**Background**

Cleaning crews on solar farms and large roofs wash modules by hand with poles, which is slow and puts people on wet glass. They need a tracked solar panel cleaning robot: a radio-controlled washer that drives on the modules, brushes them and is fed with water by a trailing hose. We expect to sell 300 a year. The maker is a small sheet-metal and machining shop with no money for moulds or press tools, and two fitters for assembly.

**Goals**

- Wash a strip at least 1.0 m wide in one pass, with no unbrushed lane, at 25 m/min or more.
- Work for 3 hours on a charge at a mean draw of 250 W. The system is 24 V, with 450 W of motors.
- Turn on the spot with the hose lying in any direction and pulling with up to 50 N.
- Stop at the array's edge from full speed on a wet slope of 15 degrees.
- Have a stop button that works without software.

**Constraints**

- Modules are 1134 x 2278 mm. Their clamps stand up to 12 mm above the glass, and neighbouring modules differ by up to 10 mm in height.
- Mean pressure under the tracks: 15 kPa at most.
- Size without hoses: within 1.4 m wide, 1.2 m long and 0.35 m high.
- Mass: 55 kg at most. Two people carry it, with no single load above 40 kg and no tools needed to get it ready.
- The site pump gives 10 l/min at up to 6 bar through a hose of 10 mm bore.
- A safety rope must hold 2.4 kN, pulling astern or sideways.
- Protection to IP65; years of sun, dust and hard water.
- Manufacturing cost: EUR 5,000 at most.

## Design

## What the glass and the slope ask for

I size at the limit of 55 kg, or 540 N.

- Climbing 15 degrees: 540 x sin 15 = 140 N, plus 50 N from the hose, so 95 N a track. The brush turns against the travel: its drag, at most 78 N, adds up to 39 N each.
- Turning on the spot, with a grip of 0.6 assumed: 0.6 x 521 N x 0.505 m / 4 = 39 N m. Over tracks 0.564 m apart that adds 70 N each. A hose pulling abeam at the swivel, 0.24 m ahead of the tracks' middle, adds another 21 N.
- Carrying: 40 kg on two handles is 196 N each. I take 220 N.
- Hose: 50 N at the tip of whatever holds it clear.

Positions below are from the middle of the deck, y aft, z up from the glass.

## Layout choices

| Choice | Taken | Alternative | Why it loses |
|---|---|---|---|
| Ground contact | two rubber belts, 80 wide | four wheels | 135 N a wheel at 15 kPa needs 9,000 mm², a flat patch 113 mm long on a wheel 80 wide |
| Brush mounting | head hinged to the body | head fixed to it | with the stern on a 10 mm step, the brush dips 10 x 281/505 = 5.6 mm; the chain case, 15 above the glass, would strike a 12 mm clamp and couldn't give way |
| Brush drive | motor behind the brush, chain at one end | gearmotor in line with the brush | 62 + 72 mm of gearmotor replaces a 50 mm case: over 80 mm more width that washes nothing |
| Hose | arm on a swivel | fixed inlet at the stern | a turn on the spot drives over the hose |
| Body | folded, welded sheet | moulded tub | needs a mould, which the budget rules out |

The two track gearmotors lie back to back across the front: 2 x 184 = 368 mm inside a hull 418 wide. The flat battery lies behind them. The deck is 105 above the glass and the lid 135.

## Tracks that don't rely on welded sheet for their line

A T10 pulley of 24 teeth moves the belt 240 mm a turn. At 120 rpm that is 28.8 m/min. Its pitch radius is 38.2 mm, so the 225 N above needs 8.6 N m; each motor gives 10 rated and 20 peak. Spring-applied brakes hold the robot on the slope.

At peak, both runs of the belt pull about 700 N on the pulley, 24.5 mm outside the outer bearing. With the bearings 35 apart, the outer one carries 700 x 59.5/35 = 1,190 N. One turned housing holds both, piloted on the gearbox, so a distorted hull can't misalign them. The gearbox shaft floats in a keyed socket and passes only torque.

The idler slides 15 mm for tension and is then clamped to the side plate, which takes its side thrust. Three rollers a side support the lower run.

## A brush head that rides up and comes off

The bristles reach 65 mm from the axis, which stands 55 above the glass: 10 mm of depth. Rows 8 wide at a pitch of 7 overlap over 1,100 mm. The motor's 4.3 N m at 300 rpm allows 78 N of drag at a radius of 55. The real drag must be measured.

The chain pulls 4.3 / 0.0214 = 201 N. Two bearings 25 apart carry it at the drive end, the outer one 13 mm from the chain.

Two arms turn on 10 mm detent pins. Stop screws set the brush depth, and 10 degrees of lift raise the brush 41 mm. With the pins, one plug and one quick coupling parted, the head lifts off by hand. That splits the weight into two loads.

## Hose, spray and the swivel

The arm and the coupling on its tip hold the hose 716 mm from the swivel, 93 past the deck's rear edge. At 50 N the moment is 35.8 N m, so the swivel's bearings, 68 apart, see 530 N each. The 17 mm spindle with its 6 mm bore sees 75 MPa, and an estimated 88 at its cross hole. A sprung acetal jaw drags with 2 N m, so the arm stays where the hose left it.

The supply hose parts by hand at that coupling. On a plain barb it would part only at its far end, and the robot would have to be carried with the hose on it.

Ten nozzles at a pitch of 110 give 10 x 0.8 = 8 l/min at 3 bar, within the pump's 10. The hose to the head is laid to a radius of 72, four times its diameter.

## Power, edges and stopping

The 24 V, 50 Ah battery feeds a 40 A fuse, main switch, contactor and three drivers. The stop button breaks the supply of the contactor's coil and of both brakes, so no software is involved. Four ultrasonic sensors look down at the corners, the front ones 158 ahead of the drive axle.

Leads enter through M12 glands and sealed M23 sockets. The head's lead runs behind the beam. The lid's two leads lie in loops that pay out as it opens.

## Pieces, materials and processes

At 300 a year nothing repays a mould. The cost aim also gives all three drives 150 W motors of one size and makes the pulleys from stock toothed bar.

| Pieces | Material | Process | What it asks of the shape |
|---|---|---|---|
| Hull, walls, deck, coaming, side plates, lid, hood, trays | 5052-H32, 1.5 to 3 mm | laser, brake; deck only cut; hood also rolled; body and hood welded | most holes cut flat, reliefs at bends |
| Head arms | 304, 5 mm | laser, brake | large bend radius, seat reamed after |
| Pulleys | 6061-T6 toothed bar | sawn, turned | cups bored from each end |
| Housings, roller axles, stays | 6061-T6 | turned | bearing seats in one chucking where possible |
| Beam, inserts, blocks, lugs | 6061-T6 | sawn, drilled in jigs | stock sections |
| Drive shafts | 420 | turned, hardened, ground | hard track for the seal |
| Spindle, stubs, idler axles | 303 | turned | shoulders and circlips |
| Rollers, brush hubs; drag jaw | acetal | turned; sawn | tighter bearing seats |
| Gaskets, battery pad | foam, EPDM | steel-rule die | flat outlines |

Bought: gearmotors, belts, chain, tufted roller, bearings, seals, nozzles, hinges, latch, pins, rope eye, battery and electrics.

## Building and servicing it

1. Weld and coat the body; fit the glands, sockets and switches.
2. Screw on the drive housings, then lower the gearmotors through the hatch.
3. Lay each belt round its two pulleys on the bench and slide all three on together, because the belt's rib can't cross the teeth in place.
4. Fit rollers, side plates, sensors, trays and battery.
5. Build lid and head aside and fit them, then the hose arm.

The chain is reached under its case, the electrics under the lid. Changing a belt means taking off the head and the side plate.

## Check against the brief

| Target | Verdict |
|---|---|
| Strip 1.0 m, no lane | met: 1,100 mm |
| 25 m/min | met: 28.8 |
| 3 h at 250 W | to be tested: 1,200 Wh x 0.8 / 250 W = 3.8 h |
| 24 V, 450 W | met: 3 x 150 W |
| Turning, hose at 50 N | torque met: 8.6 of 10 N m; grip not shown: climbing the wet slope straight asks for up to 268/521 = 0.51 and turning on it for more, so the tread's must be measured, and its rubber changed if it falls short; the lid under the arm and the hose handling to be tested |
| Stop at the edge, 15 degrees | missed for now: about 150 mm estimated against 158 leaves 8 in hand, too little on wet glass; a second front pair of sensors is still to be worked out; astern, the rear pair stands 170 past the idler axle, 20 in hand, so reversing needs a lower speed, not yet set |
| Stop without software | met: the button itself breaks the supply of coil and brakes |
| 12 mm clamps, 10 mm steps | clamps met at the set brush depth: lowest rigid parts 15 mm above the glass; steps not shown: a clamp on a module 10 higher stands 22 above the lower glass; before the tracks climb, it can catch the lip of the shroud behind the brush, 19 above that glass, and meets the bow's slope; the lip must end higher; whether the bow rides over it or must be cut higher is to be worked out, then tested |
| 15 kPa mean | met: 540 N on tread bars covering 64% of 2 x 505 x 80 mm is 10.4 kPa |
| Size | met with the arm turned astern: 1,230 x 1,142 x 276 mm, with 58 of length left for the sensors to be added; missed with it turned forward: about 1,420 long. Meeting 1,200 would take 220 mm off an arm that has 93 to spare, so I ask the buyer: does the limit also hold while the arm swings in use? |
| 55 kg; 40 kg a load | to be weighed: 40 kg planned, about 46 by adding up the pieces; about 35 without the head |
| No tools for carrying | met: two pins, one plug and two quick couplings part by hand |
| Pump 10 l/min, 6 bar | flow met: 8 l/min; pressure to be tested |
| Rope 2.4 kN | to be tested: two M8 through deck and welded gusset |
| IP65, weathering | to be tested |
| EUR 5,000 | not costed; sheet, stock bar and motors of one size serve it |

Trade-offs I accept:

- The centre of mass lies forward, so the front of the tracks presses well above the mean.
- Before the lid is opened, both hoses must be uncoupled and the arm turned astern.

Open, to be changed before release:

- A brush set 5 mm deeper brings the chain case down to 10 mm, where clamps can lift the head: the stop screws need a fixed limit, or the case a smaller nose.
- Above about 7 degrees of lift, the hose arm can brush the head's hose: the arm must stand higher or the hose lie lower.
- A head dropped from full lift may bend its stop tabs slightly: they need thicker metal or a buffer.

Another thing I don't accept: the edge sensors have only 8 mm in hand, so steeper arrays need a lower speed. A second front pair, ahead of the hood and on its own plug, must first slow the robot to a crawl. The present pair then stops it with the brush, 123 mm further forward, past the edge; the sensors' sight through the spray must be tested. Still to be worked out are their mount on a head that lifts them by some 60 mm, which they mustn't take for an edge, the plug's place in the front wall, two more inputs on the control board and the speed of the crawl.

I haven't yet drawn the added sensors in the model that follows. They hold up its release until the stop on the wet slope is proven too.

design.py (build123d, millimetres) builds the pieces and their assembly, and ends with product, the parts list, where each made piece names the folder of its shop programs. Its other words: bodies: what moves as one, the first standing still; joins: how the copies of a body hold; joints: a tree, each at 0 in the pose drawn; stops: copies that meet at the end of a range; loops: pins that close a linkage; couples: gears, screws, belts and cables; rolls: how it runs on the floor; springs: their two ends; cables: drawn only; order: each copy with the way it comes from, and how far; show: about six seconds of the product at work; along: threaded on before the wire is fixed; yearly: how many are made in a year; spec: the ratings, loads, sizes and flows of such a product; drives: what moves each axis. Part 1 of 4:

FILE: design.py
"""Tracked solar panel washing robot with one hooded front brush. It drives toward -y; +x is its left."""

import math
from collections import namedtuple

from build123d import *


SIDES = (1, -1)  # left, right

# ---------------------------------------------------------------- chassis
DECK, DECK_Z, DECK_T, DECK_CORNER = 700, 105, 2, 12
UNDER = DECK_Z - DECK_T
WALL = 3
HULL_X, HULL_Z = 212, 15  # outer faces of the hull's sides and floor: it clears a module clamp with its screw head
FRONT, REAR, END_Z = -344, 293, 33  # inner faces of the end walls, and their lower edge, which leaves the tracks free to climb
BEVEL_RUN, BEVEL_RISE = 21, 12  # bow and stern slope up from the floor at 30 degrees
KNUCKLE = HULL_Z + WALL + BEVEL_RISE
DECK_SCREWS = [(s * x, -329) for s in SIDES for x in (223, 305)]
TAB_X, TAB_REACH = (214, 324), 25  # the front plate's tabs under the deck
HATCH_X, HATCH_Y = 170, (-316, 260)
COAMING_X, COAMING_Y, COAMING_H, COAMING_R = 176, (-322, 274), 22.5, 6
SIDE_X, SIDE_T, SIDE_Z = 330, 2, HULL_Z  # outer face of the side plate's web, and its lower edge
SIDE_NOSE = (-328, -314)  # its lower front corner is cut back behind the track's nose
SIDE_SCREW = (341, 84)  # rear flange to rear plate
HANDLE_X, HANDLE_SPAN, HANDLE_H, HANDLE_D, HANDLE_R, HANDLE_TAP = 340, 108, 31, 8, 12, 12
HANDLE_WASHER = 1.2
PANEL_Z, GLAND_X, GLAND_Z = 67, 185, 50  # what goes through the end walls
STOP_X, VENT_X, CHARGE_X, SWITCH_X = -130, -75, 75, 130
STOP_BOX, STOP_BOX_H, STOP_BOX_WALL, STOP_BOX_FIX = 68, (27, 53), 2.5, (27, 20)  # it carries the mushroom out past the deck's edge
STOP_ENTRY = -21  # from the button's axis: the cable comes in beside the contact block
EYE_Y, EYE_SCREW_X, EYE_BASE = 322, 31, (84, 28, 4)  # a folding pad eye on the deck: the rope sweeps over the stop button and the sensors
EYE_WIRE, EYE_RING_R, EYE_LEG = 8, 18, 20  # its ring reaches past the deck's edge
EYE_PLATE_X, EYE_PLATE_L, EYE_PLATE_H, EYE_PLATE_TOE = 49, 50, 62, 16  # a gusset under the overhang leads the rope's pull into the rear wall
PANEL_HOLE, KEY_NOTCH, GLAND_HOLE = 22.3, (3.2, 24.1), 12.3  # IEC 60947-5-1: the notch's width, and the size over it
LATCH_HOLE, SOCKET_HOLE = (22.5, 20.1), (20.4, 18.9)  # double D: diameter, across flats
SOCKET_TAIL, SOCKET_FLANGE, SOCKET_MOUTH, SOCKET_D = 12, 4, 20, 28  # sealed M23 power connectors for the head and the charger, from the wall's outer face
SOCKET_RING, SOCKET_GROOVE = (22, 1.5), (2, 1.15)  # the O-ring under a socket's flange: bore, cord; its groove: width, depth
PLUG_IN, PLUG_OUT, PLUG_SLEEVE = 12, 64, 8  # from the socket's mouth: how far a plug goes in, stands out and screws over it
SENSOR_REACH, SENSOR_SHELF, SENSOR_LEAD = 95, 62, 20  # the faces look down from 50 above the glass, 158 ahead of the drive axle
SENSOR_SCREW_X, SENSOR_SCREW_Z, BRACKET_T = 17, 46, 3

# ---------------------------------------------------------------- tracks: T10 belts on pulleys of 24 teeth
TRACK_X, TRACK_W, AXLE_Z = 282, 80, 50
T10, T10_LAND, T10_TOOTH, T10_ROOT, T10_TIP = 10, 0.925, 2.5, 5.3, 3.5
BELT_TEETH, PULLEY_TEETH = 125, 24
PITCH_R = PULLEY_TEETH * T10 / (2 * math.pi)
WHEELBASE = (BELT_TEETH - PULLEY_TEETH) * T10 / 2
DRIVE_Y = -284
IDLER_Y = DRIVE_Y + WHEELBASE
TREAD_BARS, TREAD_DEPTH, RIB_W, RIB_H = 50, 6, 10, 6
PULLEY_D = 2 * (PITCH_R - T10_LAND) - 0.05
PULLEY_CORE, PULLEY_CUP, IDLER_HUB = 18, 58, 44
RIB_GROOVE_W, PULLEY_GROOVE_D, ROLLER_GROOVE_D = 12, 61, 27
ROLLER_D, ROLLER_W = 36, 60
ROLLER_Z = round(AXLE_Z - PITCH_R + T10_LAND + T10_TOOTH + ROLLER_D / 2, 1) + 0.1
ROLLER_Y = [DRIVE_Y + WHEELBASE / 2 + k * 140 for k in (-1, 0, 1)]
CARRIER_X, CARRIER_T = 316, 4
STAY = (-4, 62)
TAKE_UP, GUIDE_T, GUIDE_H, GUIDE_SCREW = 15, 8, 24, 28
GUIDE_Y = IDLER_Y - 4
TENSION_X = (229, 343)
TENSION_BLOCK_Y, TENSION_BLOCK_H, TENSION_BLOCK_T = (-12, 34), 25, 10  # from the idler's axis; its screw clamps the axle to the side plate

# ---------------------------------------------------------------- gearmotors: 60 mm planetary flange
GEAR_D, GEAR_PILOT, GEAR_PILOT_H, GEAR_PCD, GEAR_SHAFT, GEAR_SHAFT_L = 60, 40, 5, 52, 14, 35
TRACK_GEAR_L, BRUSH_GEAR_L, MOTOR_W, MOTOR_L, BRAKE_L = 78, 62, 57, 72, 34
GEAR_FACE = HULL_X - WALL
SEAL_FLANGE_D, SEAL_FLANGE_T, SEAL_FLANGE_PCD, SEAL_NOSE, SEAL_HOUSING_L = 88, 8, 75, 42, 58.5
SEAL_FLAT = AXLE_Z - HULL_Z - 2 * WALL  # the flange ends where the hull's bend begins
HULL_BEARING_Z, LIP_SEAL_Z, DRIVE_HUB = (7, 42), 51, (61, 89)  # outward from the hull's side
HOUSING_D, HOUSING_L, HOUSING_PCD, SPIGOT, SPIGOT_L = 66, 18, 55, 40, 2  # of the brush's bearings
SEAT = 1.5  # from a bearing housing's mounting face to its bearing
NOSE_BEARING_Z, DRIVE_SPIGOT_L = -21, 21.5  # at the drive end the spigot is a nose, which carries a second bearing next to the sprocket

# ---------------------------------------------------------------- brush head
PIVOT, HEAD_LIFT = (-332, 82), 10  # the brush rides up 40
PIN_HOLE, PIN_GRIP, PIN_EYE, BUSH_L = 10.1, 30, 9.95, 6  # detent pins: the head comes off for carrying
LUG_Y, LUG_Z, LUG_W = (FRONT, FRONT + 25), (END_Z, 100), 20
LUG_SIDE_SCREWS, LUG_FRONT_SCREWS, LIFT_STOP_R = (39, 71), (61, 93), 32
ARM_X, ARM_T, ARM_R = 351.5, 5, 6.5
STOP_SCREW, STOP_SCREW_L, STOP_TAB_Y, ARM_SCREW_X = (339, 44), 35, -372, (308, 329)
BEAM, BEAM_WALL, BEAM_X, BEAM_REAR, BEAM_TOP = 30, 2, (-583, 563), -450, 122.5
BEAM_Y, BEAM_Z = BEAM_REAR - BEAM / 2, BEAM_TOP - BEAM / 2
INSERT, INSERT_L, INSERT_FIX, INSERT_END, BLOCK_L = 25, 150, 95, 6.5, 45
DOWEL_FIT, DOWEL_RUN = 6.02, 1  # an end plate takes one dowel in a reamed hole, and the other in a slot that points at it
INSERT_Y, INSERT_Z = BEAM_REAR - BEAM_WALL - INSERT / 2, BEAM_TOP - BEAM_WALL - INSERT / 2
HOOD_SCREWS_IN = (60, 135)  # from each end of the beam
HOOD_SCREW_X = [end + way * a for end, way in zip(BEAM_X, (1, -1)) for a in HOOD_SCREWS_IN]
PLATE_T, SKIN = 6, 1.5
HOOD_L, HOOD_AT, HOOD_R, HOOD_ARC = 1120, (-546, 18), 122, (66, 161)
HOOD_FLAT, HOOD_LIP, LIP_FOLD = 3, 10, 24  # the front edge is folded down
RIM_R, RIM_T = 92, 3
HOOD_TIE, EAR_R = (-489, 76), 7  # an ear of each rim is screwed to the end plate
SHROUD_L, SHROUD_KNEE, SHROUD_LIP = 1100, 40, (-495, 20)  # it hangs behind the brush, and keeps its throw off the front sensors
SHROUD_SCREWS = [(s * x, BEAM_Y) for s in SIDES for x in (80, 235, 390)]  # clear of the blocks inside the beam
BRUSH, BRUSH_L, CORE_D, CORE_BORE = (-565, 55), 1112, 50, 40
TUFT_PITCH, TUFTS, CROSS_BOLT_X, CROSS_HOLE, HUB_L, STUB_X = 7, 9, 532, 6.4, 42, 512
TUFT_W, TUFT_STAGGER = 8, 22  # each row overlaps the lane of the last, and stands in its gaps
CHAIN_PITCH, CHAIN_LINKS, SPROCKET_TEETH, CHAIN_SLOPE = 9.525, 46, 14, 12  # 06B-1
CHAIN_C = (CHAIN_LINKS - SPROCKET_TEETH) / 2 * CHAIN_PITCH
CHAIN_TAKE_UP = (-0.5, 6)  # the motor's plate slides aft in slots, for 2.7% of wear in the chain
MOTOR_CLAMPS = [(-39, -8), (19, 30.5), (19, -30.5)]  # from the motor's axis: a key reaches them past the chain
SPROCKET_T, SPROCKET_L, SET_SCREW_AT = 5.3, 25, 12.5
SPROCKET_FACE = BEAM_X[0] - PLATE_T - 2
CHAIN_X = SPROCKET_FACE - SPROCKET_L + SPROCKET_T / 2
BRUSH_TURN = CHAIN_SLOPE + 90  # where the keys point
CASE_REAR, CASE_TOP, CASE_BOTTOM, CASE_KNEES, CASE_KNEE_R, CASE_NOSE, CASE_DEEP = -375, 126, 46, (-482, -420), 60, 40, 50
CASE_X = BEAM_X[0] - PLATE_T - CASE_DEEP
COVER_END, COVER_FRONT, COVER_T = -402, -481, 2
LEAD_Z, GROMMET_HOLE = 72, 12  # the brush motor's lead passes under the right arm
PIPE_AT, PIPE_L, PIPE_D, PIPE_WALL, PIPE_LEAN = 155, 1030, 20, 5, 14
CLIP_X, CLIP_W, CLIP_T, CLIP_LINER, CLIP_STUD = (-440, -110, 110, 440), 12, 0.8, 1.5, -10  # P-clips; their studs stand so many degrees from the pipe
PIPE_R = HOOD_R - SKIN - CLIP_T - CLIP_LINER - PIPE_D / 2
NOZZLES, NOZZLE_PITCH = 10, 110  # each fan is 127 wide on the glass
NOZZLE_X = [(k - (NOZZLES - 1) / 2) * NOZZLE_PITCH for k in range(NOZZLES)]

# ---------------------------------------------------------------- lid and swivel
LID_X, LID_Y, LID_Z, LID_H, LID_T = 187, (-334, 290), 135, 28.5, 2
GASKET_T, GASKET_W = 8, 14  # the coaming squeezes it to 5.5
COAMING_Z, STUD_D = DECK_Z + COAMING_H / 2, 5
LID_OPEN, LID_STAY_Y = 100, (-264, -44)  # two telescopic stays end the lid's swing; their pivots on coaming and lid, outside the gasket
LID_STAY_W, LID_STAY_T, LID_STAY_NECK = 10, 1.5, (7, 2)  # the bar's section; the neck of the shoulder nuts that the eyes turn on
HINGE_X, HINGE, HINGE_OPEN, HINGE_SCREW_X, HINGE_SCREW_Z = 110, (-354, 112), 110, 12, (-24, 11)
LATCH_Y, GAUGE, AERIAL = 236, (-130, -288), (133, -292)
SWIVEL_Y, SWIVEL_PCD, SWIVEL_SPIGOT, FLANGE_D, FLANGE_T, BACKING_T = -272, 65, 34, 85, 5, 6
PACKING_T, PACKING_SET = 1.5, 1.2  # gasket under the flange: as cut, and squeezed
PORT_Z, PORT_FACE, PORT_SPOT = 20, 19.5, 22
SPINDLE_D, SPINDLE_FLATS = 17, 22
SEAL_Z, WEEP_Z, SWIVEL_BEARING_Z = (2.5, 11, 29), 7, (-25.5, 42.5)
SWIVEL_HEAD_Z, SWIVEL_HEAD_D, SWIVEL_HEAD_H, BOOM_Z = 60, 32, 53, 89
BOOM_D, BOOM_WALL, BOOM_L, BOOM_ANGLE, BOOM_RAKE = 18, 4, 669, 118, 3  # raked up, so that it passes over the lifted head's coupling
M20, SPINDLE_THREAD, BOOM_ROOT = (20, 1.5), 12.5, -10  # the spindle screws into the swivel's head; the plain arm is socketed past its axis
PARKED = 90  # the arm is turned astern before the lid is opened
# Under the lid a sprung jaw of acetal drags on the spindle with 2 N m. With the hose parted it holds the arm's 1.3 N m at any bearing, and 3 N at the tip turn it
DRAG_W, DRAG_Y, DRAG_Z, DRAG_SLIT = 40, (-14, 48), (-42, -27), 3
DRAG_SCREW_Y, DRAG_WASHER, DRAG_PIN, DRAG_PIN_L = 24, 1, (-11, 39), 35  # the pin stands in the backing plate, and keeps the jaw from turning
Spring = namedtuple("Spring", "wire outer active_coils free_length fitted_length")
DRAG_SPRING = Spring(2, 11, 5, 24, 19)  # 190 N

# ---------------------------------------------------------------- electrics
STANDOFF_H, TRAY_T = 10, 2
TRAY_Z = HULL_Z + STANDOFF_H
TRAY_TOP = TRAY_Z + TRAY_T
TRAY_X, TRAY_Y = 166, (-240, -8)
TRAY_FEET = [(x, y) for x in (-154, 154) for y in (-162, -24)] + [(-55, -226), (55, -226)]
BATTERY, BATTERY_Y, PAD_T, UPSTAND, STRAP_W = (320, 190, 85), 110, 6, 26, 40
BATTERY_FEET = [(x, BATTERY_Y + y) for x in (-120, 120) for y in (-65, 65)]
BATTERY_HANDLE_X = 90
BOARD, BOARD_AT, BOARD_T, BOARD_HOLES = (140, 84), (-80, -106), 1.6, [(x, y) for x in (-65, 65) for y in (-37, 37)] + [(4, -24), (4, 24)]
BOARD_Z = TRAY_Z + STANDOFF_H
BOARD_PLUGS = {  # the middle of each socket on the control board
    "right driver": (-46, -35), "brush driver": (-26, -35), "left driver": (-6, -35), "right brake": (14, -35), "left brake": (30, -35), "coil": (46, -35),
    "supply": (60, 14), "stop": (60, -10),
    "front right sensor": (-48, 35), "rear right sensor": (-32, 35), "front left sensor": (-16, 35), "rear left sensor": (0, 35), "receiver": (20, 35), "gauge": (38, 35),
}
Unit = namedtuple("Unit", "size screws places")  # case, distance between its two screws, where it stands on the tray
DRIVER = Unit((80, 62, 30), 92, [(x, -205) for x in (110, 0, -110)])
BUS = Unit((60, 34, 22), 72, [(48, -140)])
CONTACTOR = Unit((44, 40, 52), 56, [(126, -104)])
FUSE = Unit((56, 24, 22), 68, [(60, -50)])
LOGIC_FUSE = Unit((30, 16, 18), 42, [(132, -56)])
CHARGE_FUSE = LOGIC_FUSE._replace(places=[(-10, -36)])
RECEIVER = Unit((46, 28, 16), 58, [(-90, -38)])
UNIT_FOOT = 2
UNIT_SCREWS = [(x + s * u.screws / 2, y) for u in (DRIVER, BUS, CONTACTOR, FUSE, LOGIC_FUSE, CHARGE_FUSE, RECEIVER) for x, y in u.places for s in SIDES]

# ---------------------------------------------------------------- standards
K5, G6, K7, H7 = 0.01, -0.01, -0.01, 0.01  # on a diameter: a shaft tight in its ring, one that slides in it, an outer ring's tight seat and its sliding one
COARSE = {3: 0.5, 4: 0.7, 5: 0.8, 6: 1.0, 8: 1.25}
CLEAR = {3: 3.4, 4: 4.5, 5: 5.5, 6: 6.6, 8: 9}
G1_8, G1_4 = (9.728, 0.907), (13.157, 1.337)  # ISO 228: major diameter, pitch; the nozzles' R taper is drawn parallel
TAP_DRILL = {(3, 0.5): 2.5, (4, 0.7): 3.3, (5, 0.8): 4.2, (6, 1): 5, (8, 1.25): 6.8, (12, 1.5): 10.5, M20: 18.5, G1_8: 8.8, G1_4: 11.8}
CLINCH = {4: (5.4, 7.9), 5: (6.4, 8.7)}  # hole, body
STANDOFF = {3: 4.2, 4: 7.1}
BEARINGS = {"6004": (20, 42, 12), "6804": (20, 32, 7), "6805": (25, 37, 7), "6002": (15, 32, 9), "6001": (12, 28, 8), "6803": (17, 26, 5)}
CIRCLIPS = {12: (11.5, 1.1, 1.0, 1.8, 3.3), 15: (14.3, 1.1, 1.0, 2.2, 3.6), 17: (16.2, 1.1, 1.0, 2.3, 3.8), 20: (19, 1.3, 1.2, 2.6, 4)}  # DIN 471: groove, slot, thickness, band, lug
BORE_CLIPS = {37: (39, 1.6, 1.5, 4.6), 42: (44.5, 1.85, 1.75, 5.4)}  # grooves to DIN 472: groove, slot, thickness, lug
Key = namedtuple("Key", "w h length sunk hub")  # DIN 6885 A; depth in the shaft and in the hub
PULLEY_KEY, GEAR_KEY, SMALL_KEY = Key(6, 6, 22, 3.5, 2.8), Key(5, 5, 20, 3, 2.3), Key(5, 5, 16, 3, 2.3)


# ================================================================ helpers
def polar(centre, r, degrees):
    return centre[0] + r * math.cos(math.radians(degrees)), centre[1] + r * math.sin(math.radians(degrees))


def square_of(centre, pcd, first=45):
    return [polar(centre, pcd / 2, first + 90 * k) for k in range(4)]


def circles(points, d, plane=Plane.XY):
    with BuildSketch(plane) as sketch:
        with Locations(*points):
            Circle(d / 2)
    return sketch.sketch


def box(xs, ys, r=0, plane=Plane.XY):
    """A rectangle between two pairs of coordinates."""
    with BuildSketch(plane) as sketch:
        with Locations((sum(xs) / 2, sum(ys) / 2)):
            Rectangle(abs(xs[1] - xs[0]), abs(ys[1] - ys[0]))
        if r:
            fillet(sketch.vertices(), r)
    return sketch.sketch


def double_d(at, d, flats):
    with BuildSketch() as sketch:
        with Locations(at):
            Circle(d / 2)
            Rectangle(2 * d, flats, mode=Mode.INTERSECT)
    return sketch.sketch


def folded(plane, corners, t, r):
    """The section of a sheet whose one face follows the corners; the metal lies to their left, r is the inside radius."""
    face = [Vector(*p) for p in corners]
    left = [(b - a).normalized().rotate(Axis.Z, 90) for a, b in zip(face, face[1:])]
    back = [p + (m + n) * (t / (1 + m.dot(n))) for p, m, n in zip(face, left[:1] + left, left + left[-1:])]
    with BuildSketch(plane) as section:
        Polygon(*face, *back[::-1], align=None)
        for p, q, m, n in zip(face[1:], back[1:], left, left[1:]):
            inside, outside = (q, p) if m.cross(n).Z > 0 else (p, q)
            fillet(section.vertices().sort_by_distance(inside)[0], r)
            fillet(section.vertices().sort_by_distance(outside)[0], r + t)
    return section.sketch


def stepped(start, *steps, edge=0.5, bore=False):
    """(diameter, z) along a turned face from steps of (diameter, z at its end); standing corners are chamfered, and a fit is led in over 1 mm."""
    out, edge_d = [], edge * (2 if bore else -2)
    sizes = [None, *(d for d, _ in steps), None]
    for k, (d, end) in enumerate(steps):
        before, after = (math.inf if other is None else (other - d) / edge_d for other in (sizes[k], sizes[k + 2]))
        out += [(d + edge_d, start), (d, start + edge)] if before >= 1.5 else [(d, start + (before > 0))]
        out += [(d, end - edge), (d + edge_d, end)] if after >= 1.5 else [(d, end - (after > 0))]
        start = end
    return out


def half_section(outside, bore=None):
    """What is revolved about z, between two lists of (diameter, z)."""
    bore = bore or [(0, outside[0][1]), (0, outside[-1][1])]
    with BuildSketch(Plane.XZ) as section:
        Polygon(*[(d / 2, z) for d, z in outside + bore[::-1]], align=None)
    return section.sketch


Groove = namedtuple("Groove", "mouth floor z width")


def groove_section(groove):
    past = math.copysign(1, groove.mouth - groove.floor)
    return box((groove.floor / 2, groove.mouth / 2 + past), (groove.z, groove.z + groove.width), plane=Plane.XZ)


def clip_groove(d, face, way):
    """The DIN 471 groove whose circlip retains a face; way points from that face to the clip."""
    floor, slot = CIRCLIPS[d][:2]
    return Groove(d, floor, face if way > 0 else face - slot, slot)


Drilled = namedtuple("Drilled", "at along d depth thread pitch through flat", defaults=(0, 0, False, False))


def tapped(at, along, d, depth, pitch=None, through=False):
    """A thread of that depth; a blind one is drilled three pitches deeper."""
    pitch = pitch or COARSE[d]
    return Drilled(at, along, d, depth if through else round(depth + 3 * pitch, 1), depth, pitch, through)


def plain(at, along, d, depth):
    return Drilled(at, along, d, depth, through=True)


def drill_point(d):
    return d / 2 / math.tan(math.radians(59))


def hole_room(hole):
    core = TAP_DRILL[hole.d, hole.pitch] if hole.thread else hole.d
    if hole.through:
        rows = [(hole.d, 0), (hole.d, hole.depth)]
    else:
        rows = [(hole.d, 0), (hole.d, hole.thread), (core, hole.thread)] if hole.thread else [(core, 0)]
        rows += [(core, hole.depth)] + [(0.01, hole.depth + drill_point(core))] * (not hole.flat)
    with BuildPart() as room:
        revolve(half_section(rows), Axis.Z)
    return room.part.moved(Plane(hole.at, z_dir=hole.along).location)


def rooms(holes):
    return [hole_room(hole) for hole in holes]


def keyway(key, d, z):
    """The sketch of a keyway on the +x side of a shaft along z, on its floor."""
    with BuildSketch(Plane((d / 2 - key.sunk, 0, z), (0, 0, 1), (1, 0, 0))) as slot:
        SlotOverall(key.length, key.w)
    return slot.sketch


def hexagon(flats, z=0):
    with BuildSketch(Plane.XY.offset(z)) as sketch:
        RegularPolygon(flats / 2, 6, major_radius=False)
    return sketch.sketch


X, Y, Z = Vector(1, 0, 0), Vector(0, 1, 0), Vector(0, 0, 1)
BRUSH_MOTOR = polar(BRUSH, CHAIN_C, CHAIN_SLOPE)
CASE_POSTS = [(-432, 118), (-412, 53.5), polar(BRUSH, 33, 110), polar(BRUSH, 33, 275)]
FLANGE_ANGLES = (0, 60, 120, 180)
FLANGE_SCREWS = [polar((DRIVE_Y, AXLE_Z), SEAL_FLANGE_PCD / 2, a) for a in FLANGE_ANGLES]
GEAR_SCREWS = square_of((DRIVE_Y, AXLE_Z), GEAR_PCD)
BRUSH_HOUSING_SCREWS = square_of(BRUSH, HOUSING_PCD, 45 + CHAIN_SLOPE)
BRUSH_GEAR_SCREWS = square_of(BRUSH_MOTOR, GEAR_PCD)
CLAMP_SCREWS = [(BRUSH_MOTOR[0] + y, BRUSH_MOTOR[1] + z) for y, z in MOTOR_CLAMPS]
PIPE = polar(HOOD_AT, PIPE_R, PIPE_AT)
GUIDE_SCREWS = [(GUIDE_Y + s * GUIDE_SCREW, AXLE_Z) for s in SIDES]
AXLE_SCREWS = [(y, ROLLER_Z) for y in ROLLER_Y]
HINGE_SCREWS = [s * HINGE_X + k * HINGE_SCREW_X for s in SIDES for k in SIDES]
SENSOR_SCREWS = [(s * TRACK_X + k * SENSOR_SCREW_X, SENSOR_SCREW_Z) for s in SIDES for k in SIDES]
STOP_BOX_SCREWS = [(STOP_X + s * STOP_BOX_FIX[0], PANEL_Z + k * STOP_BOX_FIX[1]) for s in SIDES for k in SIDES]
GLANDS, STOP_GLAND = [(s * GLAND_X, GLAND_Z) for s in SIDES], (STOP_X + STOP_ENTRY, PANEL_Z)
SWIVEL_SCREWS = square_of((0, SWIVEL_Y), SWIVEL_PCD)
EYE_SCREWS = [(s * EYE_SCREW_X, EYE_Y) for s in SIDES]


# ================================================================ chassis
def make_hull():
    with BuildPart() as hull:
        corners = [(-HULL_X, UNDER), (-HULL_X, HULL_Z), (HULL_X, HULL_Z), (HULL_X, UNDER)]
        extrude(folded(Plane.XZ.offset(-FRONT - BEVEL_RUN), corners, WALL, WALL), REAR - FRONT - 2 * BEVEL_RUN, dir=Y)
        foot, low = BEVEL_RUN * (1 - WALL / BEVEL_RISE), HULL_Z + 2 * WALL  # the slopes end above the bends; the weld fills these reliefs
        with BuildSketch(Plane.YZ.offset(-HULL_X), Plane.YZ.offset(HULL_X - WALL)) as side:
            Polygon((FRONT, UNDER), (FRONT, KNUCKLE), (FRONT + foot, low), (REAR - foot, low), (REAR, KNUCKLE), (REAR, UNDER), align=None)
            fillet(side.vertices().group_by(Axis.Y)[1], WALL)
        extrude(amount=WALL)
        with BuildSketch(Plane.YZ):
            add(circles([(DRIVE_Y, AXLE_Z)], GEAR_PILOT + 0.3))
            add(circles(GEAR_SCREWS + GUIDE_SCREWS, CLEAR[5]))
            add(circles(FLANGE_SCREWS, CLINCH[5][0]))
            add(circles(AXLE_SCREWS + [STAY], CLEAR[6]))
        extrude(amount=HULL_X, both=True, mode=Mode.SUBTRACT)
        extrude(circles(TRAY_FEET + BATTERY_FEET, STANDOFF[4], Plane.XY.offset(HULL_Z)), WALL, mode=Mode.SUBTRACT)
    return hull.part


def end_wall():
    """What both end walls share, drawn lying: y is the height, and the outer face looks up."""
    with BuildPart() as wall:
        with BuildSketch():
            add(box((-DECK / 2, DECK / 2), (END_Z, UNDER)))
            add(circles(GLANDS, GLAND_HOLE), mode=Mode.SUBTRACT)  # M12 glands
            add(circles(SENSOR_SCREWS, CLINCH[4][0]), mode=Mode.SUBTRACT)
        extrude(amount=WALL)
        extrude(folded(Plane.YZ, [(HULL_Z + WALL, -BEVEL_RUN), (KNUCKLE, 0), (END_Z + 1, 0)], WALL, WALL), HULL_X, both=True)
    return wall.part


def make_front_plate():
    with BuildPart() as plate:
        add(end_wall())
        with BuildSketch():
            for s in SIDES:  # room for the tabs' bends, with their reliefs
                add(box((s * (TAB_X[0] - WALL), s * (TAB_X[1] + WALL)), (UNDER - 2 * WALL, UNDER)))
                for x in (TAB_X[0] - WALL, TAB_X[1]):
                    add(box((s * x, s * (x + WALL)), (UNDER - 3 * WALL, UNDER)))
            add(double_d((0, PANEL_Z), *SOCKET_HOLE))
            add(circles([(x, HINGE[1] + HINGE_SCREW_Z[0]) for x in HINGE_SCREWS], CLINCH[4][0]))
            add(circles([(s * (SIDE_X + LUG_W / 2), z) for s in SIDES for z in LUG_FRONT_SCREWS], CLEAR[5]))
        extrude(amount=WALL, mode=Mode.SUBTRACT)
        for x in (TAB_X[0], -TAB_X[1]):
            tab = folded(Plane.YZ.offset(x), [(UNDER, -TAB_REACH), (UNDER, WALL), (UNDER - 3 * WALL, WALL)], WALL, WALL)
            extrude(tab, TAB_X[1] - TAB_X[0], dir=X)
        extrude(circles([(x, FRONT - y) for x, y in DECK_SCREWS], CLINCH[5][0], Plane.XZ.offset(-UNDER)), WALL, mode=Mode.SUBTRACT)
    return plate.part


def switch_key(wide, over):
    """The key of a 22 mm panel switch, or its notch, on +x."""
    return box((0, over - PANEL_HOLE / 2), (-wide / 2, wide / 2))


def make_rear_plate():  # its inner face looks up
    with BuildPart() as plate:
        add(mirror(end_wall(), Plane.XY.offset(WALL / 2), mode=Mode.PRIVATE))
        with BuildSketch():
            with Locations((SWITCH_X, PANEL_Z)):
                Circle(PANEL_HOLE / 2)
                add(switch_key(*KEY_NOTCH))
            add(double_d((CHARGE_X, PANEL_Z), *SOCKET_HOLE))
            add(circles([(VENT_X, PANEL_Z), STOP_GLAND], GLAND_HOLE))
            add(circles(STOP_BOX_SCREWS, CLINCH[4][0]))
            add(circles([(s * x, AXLE_Z) for s in SIDES for x in TENSION_X], CLEAR[6]))
            add(circles([(s * SIDE_SCREW[0], SIDE_SCREW[1]) for s in SIDES], CLEAR[5]))
        extrude(amount=WALL, mode=Mode.SUBTRACT)
    return plate.part


def make_eye_plate():
    """Measured from the corner between the deck's underside and the rear wall."""
    half, low, toe = EYE_PLATE_X, -EYE_PLATE_H, EYE_PLATE_TOE
    with BuildPart() as plate:
        extrude(folded(Plane.XZ, [(half, low), (half, 0), (-half, 0), (-half, low)], WALL, WALL), EYE_PLATE_L, dir=Y)
        with BuildSketch(Plane.YZ):
            Polygon((toe, low), (EYE_PLATE_L, low), (EYE_PLATE_L, -toe), align=None)
        extrude(amount=half, both=True, mode=Mode.SUBTRACT)
        extrude(circles([(x, y - REAR - WALL) for x, y in EYE_SCREWS], CLEAR[8]), -WALL, mode=Mode.SUBTRACT)
    return plate.part


HANDLE_FEET = [(s * HANDLE_X, k * HANDLE_SPAN / 2) for s in SIDES for k in SIDES]


def make_deck():
    with BuildPart() as deck:
        with BuildSketch() as outline:
            Rectangle(DECK, DECK)
            fillet(outline.vertices().group_by(Axis.Y)[-1], DECK_CORNER)
            fillet(outline.vertices().group_by(Axis.Y)[0], WALL)
            add(box((-HATCH_X, HATCH_X), HATCH_Y, COAMING_R), mode=Mode.SUBTRACT)
            add(circles(DECK_SCREWS + HANDLE_FEET, CLEAR[5]), mode=Mode.SUBTRACT)
            add(circles(EYE_SCREWS, CLEAR[8]), mode=Mode.SUBTRACT)
        extrude(amount=DECK_T)
    return deck.part


def make_coaming():  # the left half of the rim round the hatch; turned over, it is the right half
    front, rear = COAMING_Y
    with BuildPart() as coaming:
        extrude(folded(Plane.XY, [(0, front), (COAMING_X, front), (COAMING_X, rear), (0, rear)], WALL, COAMING_R), COAMING_H / 2, both=True)
        extrude(circles([(LID_STAY_Y[0], 0)], STUD_D, Plane.YZ.offset(COAMING_X)), -WALL, mode=Mode.SUBTRACT)
    return coaming.part


def make_left_side_plate():
    """Drawn lying: x runs aft, y is its height, and the flanges stand up."""
    t, high, bend = SIDE_T, DECK / 2 - SIDE_X + SIDE_T, 2 * SIDE_T
    front, rear = FRONT + 0.5, REAR - bend
    with BuildPart() as plate:
        channel = folded(Plane.YZ.offset(front), [(SIDE_Z, high), (SIDE_Z, 0), (UNDER, 0), (UNDER, high)], t, t)
        extrude(channel, rear - front, dir=X)
        extrude(box((front, LUG_Y[1] + 4), (UNDER - bend - 1, UNDER)), high, mode=Mode.SUBTRACT)  # room for the head lug
        with BuildSketch():
            Polygon((front, SIDE_Z), (SIDE_NOSE[1], SIDE_Z), (SIDE_NOSE[1], SIDE_Z + bend + 1), (SIDE_NOSE[0], END_Z), (front, END_Z), align=None)
        extrude(amount=high, mode=Mode.SUBTRACT)
        extrude(folded(Plane.XZ.offset(-SIDE_Z - bend - 1), [(rear - 1, 0), (REAR, 0), (REAR, high)], t, t), UNDER - SIDE_Z - 2 * bend - 2, dir=Y)
        with BuildSketch():
            add(circles([PIVOT], PIN_HOLE + 0.2))  # the pin's sprung ball stands out behind it
            add(circles(GUIDE_SCREWS, CLEAR[5]))
            add(circles([STAY] + [(PIVOT[0], z) for z in LUG_SIDE_SCREWS], CLEAR[6]))
            with Locations((GUIDE_Y, AXLE_Z)):
                SlotCenterToCenter(TAKE_UP, 17)
        extrude(amount=t, mode=Mode.SUBTRACT)
        web = SIDE_X - t
        feet = [(k * HANDLE_SPAN / 2, HANDLE_X - web) for k in SIDES]  # in the lower flange they drain it and pass the key
        extrude(circles(feet, CLEAR[5], Plane.XZ.offset(-UNDER)), UNDER, mode=Mode.SUBTRACT)
        with BuildSketch(Plane.YZ.offset(REAR - t)):
            add(circles([(AXLE_Z, TENSION_X[1] - web)], CLEAR[6]))
            add(circles([(SIDE_SCREW[1], SIDE_SCREW[0] - web)], CLINCH[5][0]))
        extrude(amount=t, mode=Mode.SUBTRACT)
    return plate.part


def make_right_side_plate():
    with BuildPart() as plate:
        add(mirror(make_left_side_plate(), Plane.XY, mode=Mode.PRIVATE))
    return plate.part


HANDLE_HOLES = [tapped((0, k * HANDLE_SPAN / 2, 0), Z, 5, HANDLE_TAP) for k in SIDES]


def make_handle():
    half = HANDLE_SPAN / 2
    with BuildPart() as handle:
        with BuildLine(Plane.YZ) as path:
            FilletPolyline((-half, 0), (-half, HANDLE_H), (half, HANDLE_H), (half, 0), radius=HANDLE_R)
        sweep(circles([(0, -half)], HANDLE_D), path.line)
        add(rooms(HANDLE_HOLES), mode=Mode.SUBTRACT)
    return handle.part


def make_sensor_bracket():
    half = SENSOR_SCREW_X + 8
    with BuildPart() as bracket:
        corners = [(0, SENSOR_SCREW_Z - 9), (0, SENSOR_SHELF), (-SENSOR_REACH - 16, SENSOR_SHELF)]
        extrude(folded(Plane.YZ, corners, BRACKET_T, BRACKET_T), half, both=True)
        fillet(bracket.edges().filter_by(Axis.Z).group_by(Axis.Y)[0], 8)
        extrude(circles([(0, -SENSOR_REACH)], 18.3, Plane.XY.offset(SENSOR_SHELF)), -BRACKET_T, mode=Mode.SUBTRACT)  # M18 sensor
        extrude(circles([(s * SENSOR_SCREW_X, SENSOR_SCREW_Z) for s in SIDES], CLEAR[4], Plane.XZ), BRACKET_T, mode=Mode.SUBTRACT)
    return bracket.part


# ================================================================ running gear
# One housing, piloted on the gearbox, holds both bearings of a drive shaft, so that no folded or welded piece sets its line.
# Housing and shaft are measured from the hull's side, with z outward.
HULL_BEARING_END = HULL_BEARING_Z[1] + 7
SEAL_HOUSING_OUT = stepped(0, (SEAL_FLANGE_D, SEAL_FLANGE_T), (SEAL_NOSE, SEAL_HOUSING_L))
SEAL_HOUSING_BORE = stepped(0, (GEAR_PILOT + 0.05, 3.5), (37 + H7, HULL_BEARING_END), (33, LIP_SEAL_Z), (35, SEAL_HOUSING_L), edge=0.3, bore=True)  # for two 6805
SEAL_HOUSING_GROOVE = Groove(37, BORE_CLIPS[37][0], HULL_BEARING_Z[0] - BORE_CLIPS[37][1], BORE_CLIPS[37][1])
SEAL_HOUSING_HOLES = square_of((0, 0), GEAR_PCD) + [polar((0, 0), SEAL_FLANGE_PCD / 2, a - 90) for a in FLANGE_ANGLES]


def make_seal_housing():
    with BuildPart() as housing:
        revolve(half_section(SEAL_HOUSING_OUT, SEAL_HOUSING_BORE), Axis.Z)
        revolve(groove_section(SEAL_HOUSING_GROOVE), Axis.Z, mode=Mode.SUBTRACT)
        extrude(box((-SEAL_FLANGE_D, -SEAL_FLAT), (-SEAL_FLANGE_D, SEAL_FLANGE_D)), SEAL_FLANGE_T, mode=Mode.SUBTRACT)
        extrude(circles(SEAL_HOUSING_HOLES, CLEAR[5]), SEAL_FLANGE_T, mode=Mode.SUBTRACT)
    return housing.part


PULLEY_SEAT = 19.97
SEAL_TRACK, SEAL_LEAD_IN = 24.97, (22.7, 2.5)  # hardened and ground; its cone leads the lips on
DRIVE_SHAFT_GROOVE = clip_groove(20, DRIVE_HUB[1], 1)
SOCKET_DRILL = Drilled((0, 0, HULL_BEARING_Z[0]), Z, GEAR_SHAFT - 0.25, 27)
DRIVE_SOCKET = plain(SOCKET_DRILL.at, Z, GEAR_SHAFT + 0.1, 24)  # the gearbox's shaft floats in it, and passes only torque
SOCKET_RELIEF = Groove(DRIVE_SOCKET.d, 19.2, HULL_BEARING_Z[0] + DRIVE_SOCKET.depth - 2, 4)  # the reamer and the slotting tool run out here
PULLEY_KEY_Z = sum(DRIVE_HUB) / 2


def drive_shaft_outline(stock=0.0):
    """stock is what the grinder takes off the seats and the seal's track."""
    seat, track, end = 25 + K5 + stock, SEAL_TRACK + stock, PULLEY_SEAT + stock
    seats = stepped(HULL_BEARING_Z[0], (seat, HULL_BEARING_Z[0] + 7), (28.5, HULL_BEARING_Z[1]), (seat, LIP_SEAL_Z), (track, DRIVE_HUB[0]))[:-2]
    cone = [(track, DRIVE_HUB[0] - SEAL_LEAD_IN[1]), (SEAL_LEAD_IN[0], DRIVE_HUB[0])]
    return seats + cone + [(end, DRIVE_HUB[0])] + stepped(DRIVE_HUB[0], (end, DRIVE_HUB[1] + 4))[2:]


def make_drive_shaft():
    with BuildPart() as shaft:
        revolve(half_section(drive_shaft_outline()), Axis.Z)
        add(rooms([SOCKET_DRILL, DRIVE_SOCKET]), mode=Mode.SUBTRACT)
        for groove in (DRIVE_SHAFT_GROOVE, SOCKET_RELIEF):
            revolve(groove_section(groove), Axis.Z, mode=Mode.SUBTRACT)
        slot = box((0, GEAR_SHAFT / 2 + GEAR_KEY.hub), (-GEAR_KEY.w / 2, GEAR_KEY.w / 2), plane=Plane.XY.offset(SOCKET_RELIEF.z))
        extrude(slot, HULL_BEARING_Z[0] - SOCKET_RELIEF.z, mode=Mode.SUBTRACT)
        extrude(keyway(PULLEY_KEY, 20, PULLEY_KEY_Z), PULLEY_KEY.h, mode=Mode.SUBTRACT)
    return shaft.part


# Pulleys, rollers and their axles are measured from the track's middle, with z outward.
def pulley_teeth():
    """The outline of T10 toothed bar, with a gap on +x."""
    top, floor = PULLEY_D / 2, PULLEY_D / 2 - T10_TOOTH - 0.2
    gap = [(top, -T10_ROOT / 2 - 0.4), (floor, -T10_TIP / 2 - 0.2), (floor, T10_TIP / 2 + 0.2), (top, T10_ROOT / 2 + 0.4)]
    return [polar((0, 0), r, k * 360 / PULLEY_TEETH + math.degrees(a / r)) for k in range(PULLEY_TEETH) for r, a in gap]


PULLEY_GROOVE = Groove(PULLEY_D, PULLEY_GROOVE_D, -RIB_GROOVE_W / 2, RIB_GROOVE_W)
PULLEY_HUB = [HULL_X + z - TRACK_X for z in DRIVE_HUB]
DRIVE_PULLEY_BORE = stepped(-TRACK_W / 2, (SEAL_NOSE + 6, PULLEY_HUB[0]), (20, PULLEY_HUB[1]), (PULLEY_CUP, TRACK_W / 2), bore=True)  # the inner cup shrouds the seal
IDLER_PULLEY_BORE = stepped(-TRACK_W / 2, (PULLEY_CUP, -IDLER_HUB / 2), (32 + K7, 9 - IDLER_HUB / 2), (27, IDLER_HUB / 2 - 9), (32 + K7, IDLER_HUB / 2), (PULLEY_CUP, TRACK_W / 2), bore=True)


def toothed_pulley(bore):
    with BuildPart() as pulley:
        with BuildSketch():
            Polygon(*pulley_teeth(), align=None)
        extrude(amount=TRACK_W / 2, both=True)
        revolve(groove_section(PULLEY_GROOVE), Axis.Z, mode=Mode.SUBTRACT)
        revolve(half_section(bore), Axis.Z, mode=Mode.SUBTRACT)
    return pulley.part


def make_drive_pulley():
    with BuildPart() as pulley:
        add(toothed_pulley(DRIVE_PULLEY_BORE))
        extrude(box((0, 20 / 2 + PULLEY_KEY.hub), (-PULLEY_KEY.w / 2, PULLEY_KEY.w / 2)), TRACK_W / 2, both=True, mode=Mode.SUBTRACT)
    return pulley.part


def make_idler_pulley():
    return toothed_pulley(IDLER_PULLEY_BORE)


# The axle's collar stands between the outer bearing and the side plate; its end stops short of the guide's face, so that the screw there clamps.
IDLER_COLLAR, IDLER_END = SIDE_X - SIDE_T - TRACK_X, SIDE_X + GUIDE_T - 0.5 - TRACK_X
IDLER_AXLE_OUT = stepped(HULL_X + 1 - TRACK_X, (15 + G6, IDLER_HUB / 2), (19, IDLER_HUB / 2 + 3), (25, IDLER_COLLAR), (15 + G6, IDLER_END))
IDLER_AXLE_GROOVE = clip_groove(15, -IDLER_HUB / 2, -1)
IDLER_AXLE_HOLE = tapped((15 / 2, 0, TENSION_X[0] - TRACK_X), -X, 6, 15, through=True)
IDLER_AXLE_THREAD = tapped((0, 0, IDLER_END), -Z, 8, 18)


def make_idler_axle():
    with BuildPart() as axle:
        revolve(half_section(IDLER_AXLE_OUT), Axis.Z)
        revolve(groove_section(IDLER_AXLE_GROOVE), Axis.Z, mode=Mode.SUBTRACT)
        add(rooms([IDLER_AXLE_HOLE, IDLER_AXLE_THREAD]), mode=Mode.SUBTRACT)
    return axle.part


TENSION_BLOCK_HOLES = [plain((0, 0, TENSION_BLOCK_T / 2), -Z, 8.4, TENSION_BLOCK_T), tapped((TENSION_BLOCK_Y[1], 0, 0), -X, 6, 24)]


def make_tension_block():  # x runs aft
    with BuildPart() as block:
        extrude(box(TENSION_BLOCK_Y, (-TENSION_BLOCK_H / 2, TENSION_BLOCK_H / 2)), TENSION_BLOCK_T / 2, both=True)
        add(rooms(TENSION_BLOCK_HOLES), mode=Mode.SUBTRACT)
    return block.part


GUIDE_HOLES = [tapped((s * GUIDE_SCREW, 0, 0), Z, 5, GUIDE_T, through=True) for s in SIDES]


def make_idler_guide():
    with BuildPart() as guide:
        with BuildSketch():
            RectangleRounded(2 * GUIDE_SCREW + 34, GUIDE_H + 8, 4)
            SlotCenterToCenter(TAKE_UP, 15.4, mode=Mode.SUBTRACT)
        extrude(amount=GUIDE_T)
        add(rooms(GUIDE_HOLES), mode=Mode.SUBTRACT)
    return guide.part


ROLLER_OUT = stepped(-ROLLER_W / 2, (ROLLER_D, ROLLER_W / 2))
ROLLER_SEAT = 27.92  # acetal needs more grip than metal
ROLLER_BORE = stepped(-ROLLER_W / 2, (ROLLER_SEAT, 8 - ROLLER_W / 2), (20, ROLLER_W / 2 - 8), (ROLLER_SEAT, ROLLER_W / 2), bore=True)
ROLLER_GROOVE = Groove(ROLLER_D, ROLLER_GROOVE_D, -RIB_GROOVE_W / 2, RIB_GROOVE_W)


def make_roller():
    with BuildPart() as roller:
        revolve(half_section(ROLLER_OUT, ROLLER_BORE), Axis.Z)
        revolve(groove_section(ROLLER_GROOVE), Axis.Z, mode=Mode.SUBTRACT)
    return roller.part


AXLE_ENDS = (HULL_X - TRACK_X, CARRIER_X - TRACK_X)
AXLE_HOLES = [tapped((0, 0, z), Z * way, 6, 16) for z, way in zip(AXLE_ENDS, (1, -1))]
ROLLER_AXLE_OUT = stepped(AXLE_ENDS[0], (16, -ROLLER_W / 2), (12 + G6, AXLE_ENDS[1]))
ROLLER_AXLE_GROOVE = clip_groove(12, ROLLER_W / 2, 1)
STAY_OUT = stepped(AXLE_ENDS[0], (15, AXLE_ENDS[1]))


def make_roller_axle():
    with BuildPart() as axle:
        revolve(half_section(ROLLER_AXLE_OUT), Axis.Z)
        revolve(groove_section(ROLLER_AXLE_GROOVE), Axis.Z, mode=Mode.SUBTRACT)
        add(rooms(AXLE_HOLES), mode=Mode.SUBTRACT)
    return axle.part


def make_stay():
    with BuildPart() as stay:
        revolve(half_section(STAY_OUT), Axis.Z)
        add(rooms(AXLE_HOLES), mode=Mode.SUBTRACT)
    return stay.part


def make_roller_carrier():
    aft, fore, low, high = ROLLER_Y[-1] + 11, ROLLER_Y[0] - 11, ROLLER_Z - 11, ROLLER_Z + 9
    with BuildPart() as carrier:
        with BuildSketch() as outline:
            Polygon((fore, low), (aft, low), (aft, high), (STAY[0] + 15, STAY[1] + 11), (STAY[0] - 15, STAY[1] + 11), (fore, high), align=None)
            fillet(outline.vertices(), 6)
            add(circles(AXLE_SCREWS + [STAY], CLEAR[6]), mode=Mode.SUBTRACT)
        extrude(amount=CARRIER_T)
    return carrier.part


# ================================================================ brush head
LUG_MID = sum(LUG_Y) / 2
LUG_PLAY = PIVOT[0] - LUG_MID
LUG_HOLES = [  # drilled and tapped right through, so that one piece serves both sides
    plain((LUG_W / 2, LUG_PLAY, PIVOT[1]), -X, PIN_HOLE, LUG_W),
    *[tapped((LUG_W / 2, LUG_PLAY, z), -X, d, LUG_W, through=True) for d, z in ((8, PIVOT[1] - LIFT_STOP_R), *((6, z) for z in LUG_SIDE_SCREWS))],
    *[tapped((0, LUG_Y[0] - LUG_MID, z), Y, 5, 15) for z in LUG_FRONT_SCREWS],
]


def make_head_lug():
    with BuildPart() as lug:
        with BuildSketch(Plane.XY.offset(LUG_Z[0])):
            Rectangle(LUG_W, LUG_Y[1] - LUG_Y[0])
        extrude(amount=LUG_Z[1] - LUG_Z[0])
        add(rooms(LUG_HOLES), mode=Mode.SUBTRACT)
    return lug.part


ARM_BUSH = plain((*PIVOT, 0), Z, 12, ARM_T)
ARM_STOP = tapped((STOP_TAB_Y, STOP_SCREW[1], STOP_SCREW[0] - ARM_X), -X, 6, ARM_T, through=True)
ARM_TAB_Z, STOP_TAB_Z, THROAT_R = (94, 121), (END_Z, 55), 2.5

def make_left_head_arm():
    """Drawn lying: x runs aft, y is its height, and the two tabs hang down."""
    t, bend = ARM_T, ARM_T + ARM_R
    beam, stop = BEAM_REAR + bend, STOP_TAB_Y - t + bend
    heel, shoulder, waist, knee = (-303, STOP_TAB_Z[0]), (-318, 96), (-395, 98), (-422, 80)
    throat = [(stop + 3, 61), (stop + 3, STOP_TAB_Z[1])]  # the head's weight passes round this relief into the stop
    with BuildPart() as arm:
        with BuildSketch() as outline:
            Polygon(heel, shoulder, waist, (beam + 6, ARM_TAB_Z[1]), (beam, ARM_TAB_Z[1]), (beam, ARM_TAB_Z[0]), (beam + 6, ARM_TAB_Z[0]), knee,
                    *throat, (stop, STOP_TAB_Z[1]), (stop, STOP_TAB_Z[0]), align=None)
            for corner in (heel, shoulder, waist, knee):
                fillet(outline.vertices().sort_by_distance((*corner, 0))[0], 8)
            for corner in throat:
                fillet(outline.vertices().sort_by_distance((*corner, 0))[0], THROAT_R)
            lifted = polar(PIVOT, LIFT_STOP_R, HEAD_LIFT - 90)  # the notch for the lift stop is open below, so that the head lifts off
            add(box((PIVOT[0] - 9, lifted[0] + 5), (0, lifted[1] + 6.5), 5), mode=Mode.SUBTRACT)
        extrude(amount=t)
        for y, zs, tip in ((BEAM_REAR, ARM_TAB_Z, ARM_SCREW_X[0] - 10), (STOP_TAB_Y - t, STOP_TAB_Z, STOP_SCREW[0] - 10)):
            extrude(folded(Plane.XZ.offset(-zs[0]), [(y + bend + 1, t), (y, t), (y, tip - ARM_X)], t, ARM_R), zs[1] - zs[0], dir=Y)
        extrude(circles([(BEAM_Z, x - ARM_X) for x in ARM_SCREW_X], CLEAR[6], Plane.YZ.offset(BEAM_REAR)), t, mode=Mode.SUBTRACT)
        add(rooms([ARM_BUSH, ARM_STOP]), mode=Mode.SUBTRACT)
    return arm.part


def make_right_head_arm():
    with BuildPart() as arm:
        add(mirror(make_left_head_arm(), Plane.XY, mode=Mode.PRIVATE))
    return arm.part


INSERT_FIX_X = [end + way * INSERT_FIX for end, way in zip(BEAM_X, (1, -1))]
BEAM_HOLES = [
    *[plain((x, INSERT_Y - BEAM_Y, BEAM / 2), -Z, CLEAR[5], BEAM_WALL) for x in HOOD_SCREW_X],
    *[plain((x, BEAM / 2, INSERT_Z - BEAM_Z), -Y, CLEAR[5], BEAM_WALL) for x in INSERT_FIX_X],
    *[plain((s * x, BEAM / 2, 0), -Y, CLEAR[6], BEAM_WALL) for s in SIDES for x in ARM_SCREW_X],
    *[plain((x, 0, -BEAM / 2), Z, 3.3, BEAM_WALL) for x, _ in SHROUD_SCREWS],  # for tapping screws 4.2
]


def make_beam():
    with BuildPart() as beam:
        with BuildSketch(Plane.YZ.offset(BEAM_X[0])):
            Rectangle(BEAM, BEAM)
            Rectangle(BEAM - 2 * BEAM_WALL, BEAM - 2 * BEAM_WALL, mode=Mode.SUBTRACT)
        extrude(amount=BEAM_X[1] - BEAM_X[0])
        add(rooms(BEAM_HOLES), mode=Mode.SUBTRACT)
    return beam.part


INSERT_DOWELS = [Drilled((0, s * INSERT_END, -s * INSERT_END), X, 5.98, 12) for s in SIDES]
INSERT_HOLES = [
    *[tapped((0, s * INSERT_END, s * INSERT_END), X, 6, 18) for s in SIDES],
    *[tapped((x, 0, INSERT / 2), -Z, 5, 15) for x in HOOD_SCREWS_IN],
    tapped((INSERT_FIX, INSERT / 2, 0), -Y, 5, INSERT, through=True),
]


def make_beam_insert():
    with BuildPart() as insert:
        Box(INSERT_L, INSERT, INSERT, align=(Align.MIN, Align.CENTER, Align.CENTER))
        add(rooms(INSERT_HOLES + INSERT_DOWELS), mode=Mode.SUBTRACT)
    return insert.part


BLOCK_X = sum(ARM_SCREW_X) / 2
BLOCK_HOLES = [tapped((x - BLOCK_X, INSERT / 2, 0), -Y, 6, INSERT, through=True) for x in ARM_SCREW_X]


def make_arm_block():  # inside the beam: the arm's screws clamp the tube's wall against it
    with BuildPart() as block:
        Box(BLOCK_L, INSERT, INSERT)
        add(rooms(BLOCK_HOLES), mode=Mode.SUBTRACT)
    return block.part


def case_outline(inset=0.0, longer=0.0):
    """The chain case seen from the side: level at the rear, then sloping down to a round nose about the brush."""
    def touching(knee, side):
        dy, dz = knee[0] - BRUSH[0], knee[1] - BRUSH[1]
        return polar(BRUSH, CASE_NOSE, math.degrees(math.atan2(dz, dy) + side * math.acos(CASE_NOSE / math.hypot(dy, dz))))

    upper, lower = (CASE_KNEES[0], CASE_TOP), (CASE_KNEES[1], CASE_BOTTOM)
    with BuildSketch() as outline:
        with BuildLine():
            Polyline(touching(lower, -1), lower, (CASE_REAR + longer, CASE_BOTTOM), (CASE_REAR + longer, CASE_TOP), upper, touching(upper, 1))
            ThreePointArc(touching(upper, 1), polar(BRUSH, CASE_NOSE, 180), touching(lower, -1))
        make_face()
        for knee in (upper, lower):
            fillet(outline.vertices().sort_by_distance((*knee, 0))[0], CASE_KNEE_R)
        if inset:
            offset(amount=-inset, kind=Kind.INTERSECTION)
    return outline.sketch


def end_plate_fixings(way):
    """An end plate's two screws and two dowels on its insert; way points from the plate into the beam."""
    return ([(INSERT_Y + way * s * INSERT_END, INSERT_Z + k * s * INSERT_END) for s in SIDES] for k in SIDES)


BEAM_SCREWS, BEAM_DOWELS = zip(*map(end_plate_fixings, SIDES))  # each: at the drive end, at the idle end
Slot = namedtuple("Slot", "at turn")
DOWEL_HOLES = [plain((*upper, 0), Z, DOWEL_FIT, PLATE_T) for _, upper in BEAM_DOWELS]
DOWEL_SLOTS = [Slot(lower, math.degrees(math.atan2(upper[1] - lower[1], upper[0] - lower[0]))) for lower, upper in BEAM_DOWELS]
TIE_HOLE = tapped((*HOOD_TIE, 0), Z, 5, PLATE_T, through=True)


def brush_seat_holes(k):
    with BuildSketch() as holes:
        add(circles([BRUSH], SPIGOT + 0.3))
        add(circles(BRUSH_HOUSING_SCREWS, CLEAR[5]))
        add(circles(BEAM_SCREWS[k], CLEAR[6]))
        with Locations(DOWEL_SLOTS[k].at):
            SlotCenterToCenter(DOWEL_RUN, DOWEL_FIT, rotation=DOWEL_SLOTS[k].turn)
    return holes.sketch


POST_HOLES = [tapped((*p, 0), Z, 4, PLATE_T, through=True) for p in CASE_POSTS]
SLOT_RUN, WINDOW = CHAIN_TAKE_UP[1] - CHAIN_TAKE_UP[0], 47.5  # the window passes the gearbox's shaft and screw heads
WINDOW_AT, *MOTOR_SLOTS = [(y + sum(CHAIN_TAKE_UP) / 2, z) for y, z in [BRUSH_MOTOR] + CLAMP_SCREWS]


def make_drive_end_plate():
    with BuildPart() as plate:
        with BuildSketch():
            add(case_outline(SKIN + 0.3))
            add(box((CASE_REAR - 3, CASE_REAR), (CASE_BOTTOM, CASE_TOP)), mode=Mode.SUBTRACT)
            add(brush_seat_holes(0), mode=Mode.SUBTRACT)
            with Locations(WINDOW_AT):
                RectangleRounded(WINDOW + SLOT_RUN, WINDOW, 4, mode=Mode.SUBTRACT)
            with Locations(*MOTOR_SLOTS):
                SlotCenterToCenter(SLOT_RUN, CLEAR[5], mode=Mode.SUBTRACT)
        extrude(amount=PLATE_T)
        add(rooms([*POST_HOLES, TIE_HOLE, DOWEL_HOLES[0]]), mode=Mode.SUBTRACT)
    return plate.part


MOTOR_PLATE_HOLES = [*[plain((*p, 0), Z, CLEAR[5], PLATE_T) for p in square_of((0, 0), GEAR_PCD)], *[tapped((*p, 0), Z, 5, PLATE_T, through=True) for p in MOTOR_CLAMPS]]


def make_motor_plate():  # its nose reaches under the beam
    (nose, level), (_, high), _ = MOTOR_CLAMPS
    half = GEAR_D / 2 + 1.5
    with BuildPart() as plate:
        with BuildSketch() as outline:
            Polygon((half, high + 6), (-half, high + 6), (-half, level + 9), (nose - 8, level + 9), (nose - 8, level - 9), (-half, -high - 6), (half, -high - 6), align=None)
            fillet(outline.vertices(), 4)
            Circle(GEAR_PILOT / 2 + 0.15, mode=Mode.SUBTRACT)
        extrude(amount=PLATE_T)
        add(rooms(MOTOR_PLATE_HOLES), mode=Mode.SUBTRACT)
    return plate.part


def make_idle_end_plate():
    nose, front = HOUSING_D / 2 + 4, BEAM_REAR - BEAM - 8
    with BuildPart() as plate:
        with BuildSketch() as outline:
            with BuildLine():
                Polyline(polar(BRUSH, nose, 298), (BEAM_REAR, BEAM_TOP - BEAM - 8), (BEAM_REAR, BEAM_TOP), (front, BEAM_TOP), polar(BRUSH, nose, 110))
                ThreePointArc(polar(BRUSH, nose, 110), polar(BRUSH, nose, 200), polar(BRUSH, nose, 298))
            make_face()
            fillet(outline.vertices().group_by(Axis.X)[-1], 3)
            add(brush_seat_holes(1), mode=Mode.SUBTRACT)
        extrude(amount=PLATE_T)
        add(rooms([TIE_HOLE, DOWEL_HOLES[1]]), mode=Mode.SUBTRACT)
    return plate.part


HOUSING_OUT = stepped(-SPIGOT_L, (SPIGOT, 0), (HOUSING_D, HOUSING_L))
HOUSING_BORE = stepped(-SPIGOT_L, (35, SEAT), (42 + K7, HOUSING_L), bore=True)  # for a 6004
HOUSING_GROOVE = Groove(42, BORE_CLIPS[42][0], SEAT + 12, BORE_CLIPS[42][1])
HOUSING_HOLES = [tapped((*p, 0), Z, 5, HOUSING_L, through=True) for p in square_of((0, 0), HOUSING_PCD)]
DRIVE_HOUSING_OUT = stepped(-DRIVE_SPIGOT_L, (SPIGOT, 0), (HOUSING_D, HOUSING_L))
DRIVE_HOUSING_BORE = stepped(-DRIVE_SPIGOT_L, (32 + H7, -SPIGOT_L), (35, SEAT), (42 + K7, HOUSING_L), bore=True)  # a 6804 floats in the nose; the 6004 locates the stub


def bearing_housing(outside, bore):
    with BuildPart() as housing:
        revolve(half_section(outside, bore), Axis.Z)
        revolve(groove_section(HOUSING_GROOVE), Axis.Z, mode=Mode.SUBTRACT)
        add(rooms(HOUSING_HOLES), mode=Mode.SUBTRACT)
    return housing.part


def make_bearing_housing():
    return bearing_housing(HOUSING_OUT, HOUSING_BORE)


def make_drive_bearing_housing():  # its two bearings take the chain's pull, and hold the stub square
    return bearing_housing(DRIVE_HOUSING_OUT, DRIVE_HOUSING_BORE)


def make_case_face():
    bend, inner = 2 * SKIN, (CASE_BOTTOM + SKIN + 0.2, CASE_TOP - SKIN - 0.2)
    with BuildPart() as face:
        with BuildSketch():
            add(case_outline())
            add(box((CASE_REAR - bend, CASE_REAR), (CASE_BOTTOM, CASE_TOP)), mode=Mode.SUBTRACT)
            add(circles(CASE_POSTS, CLEAR[4]), mode=Mode.SUBTRACT)
        extrude(amount=SKIN)
        wall = folded(Plane.XZ.offset(-inner[0]), [(CASE_REAR - bend - 1, 0), (CASE_REAR, 0), (CASE_REAR, SKIN + CASE_DEEP + PLATE_T)], SKIN, SKIN)
        extrude(wall, inner[1] - inner[0], dir=Y)
    return face.part


def make_case_rim():
    with BuildPart() as rim:
        with BuildSketch():
            add(case_outline(longer=10))
            add(case_outline(SKIN, longer=10), mode=Mode.SUBTRACT)
            add(box((CASE_REAR, CASE_REAR + 10), (CASE_BOTTOM, CASE_TOP)), mode=Mode.SUBTRACT)
        extrude(amount=CASE_DEEP + PLATE_T)
    return rim.part
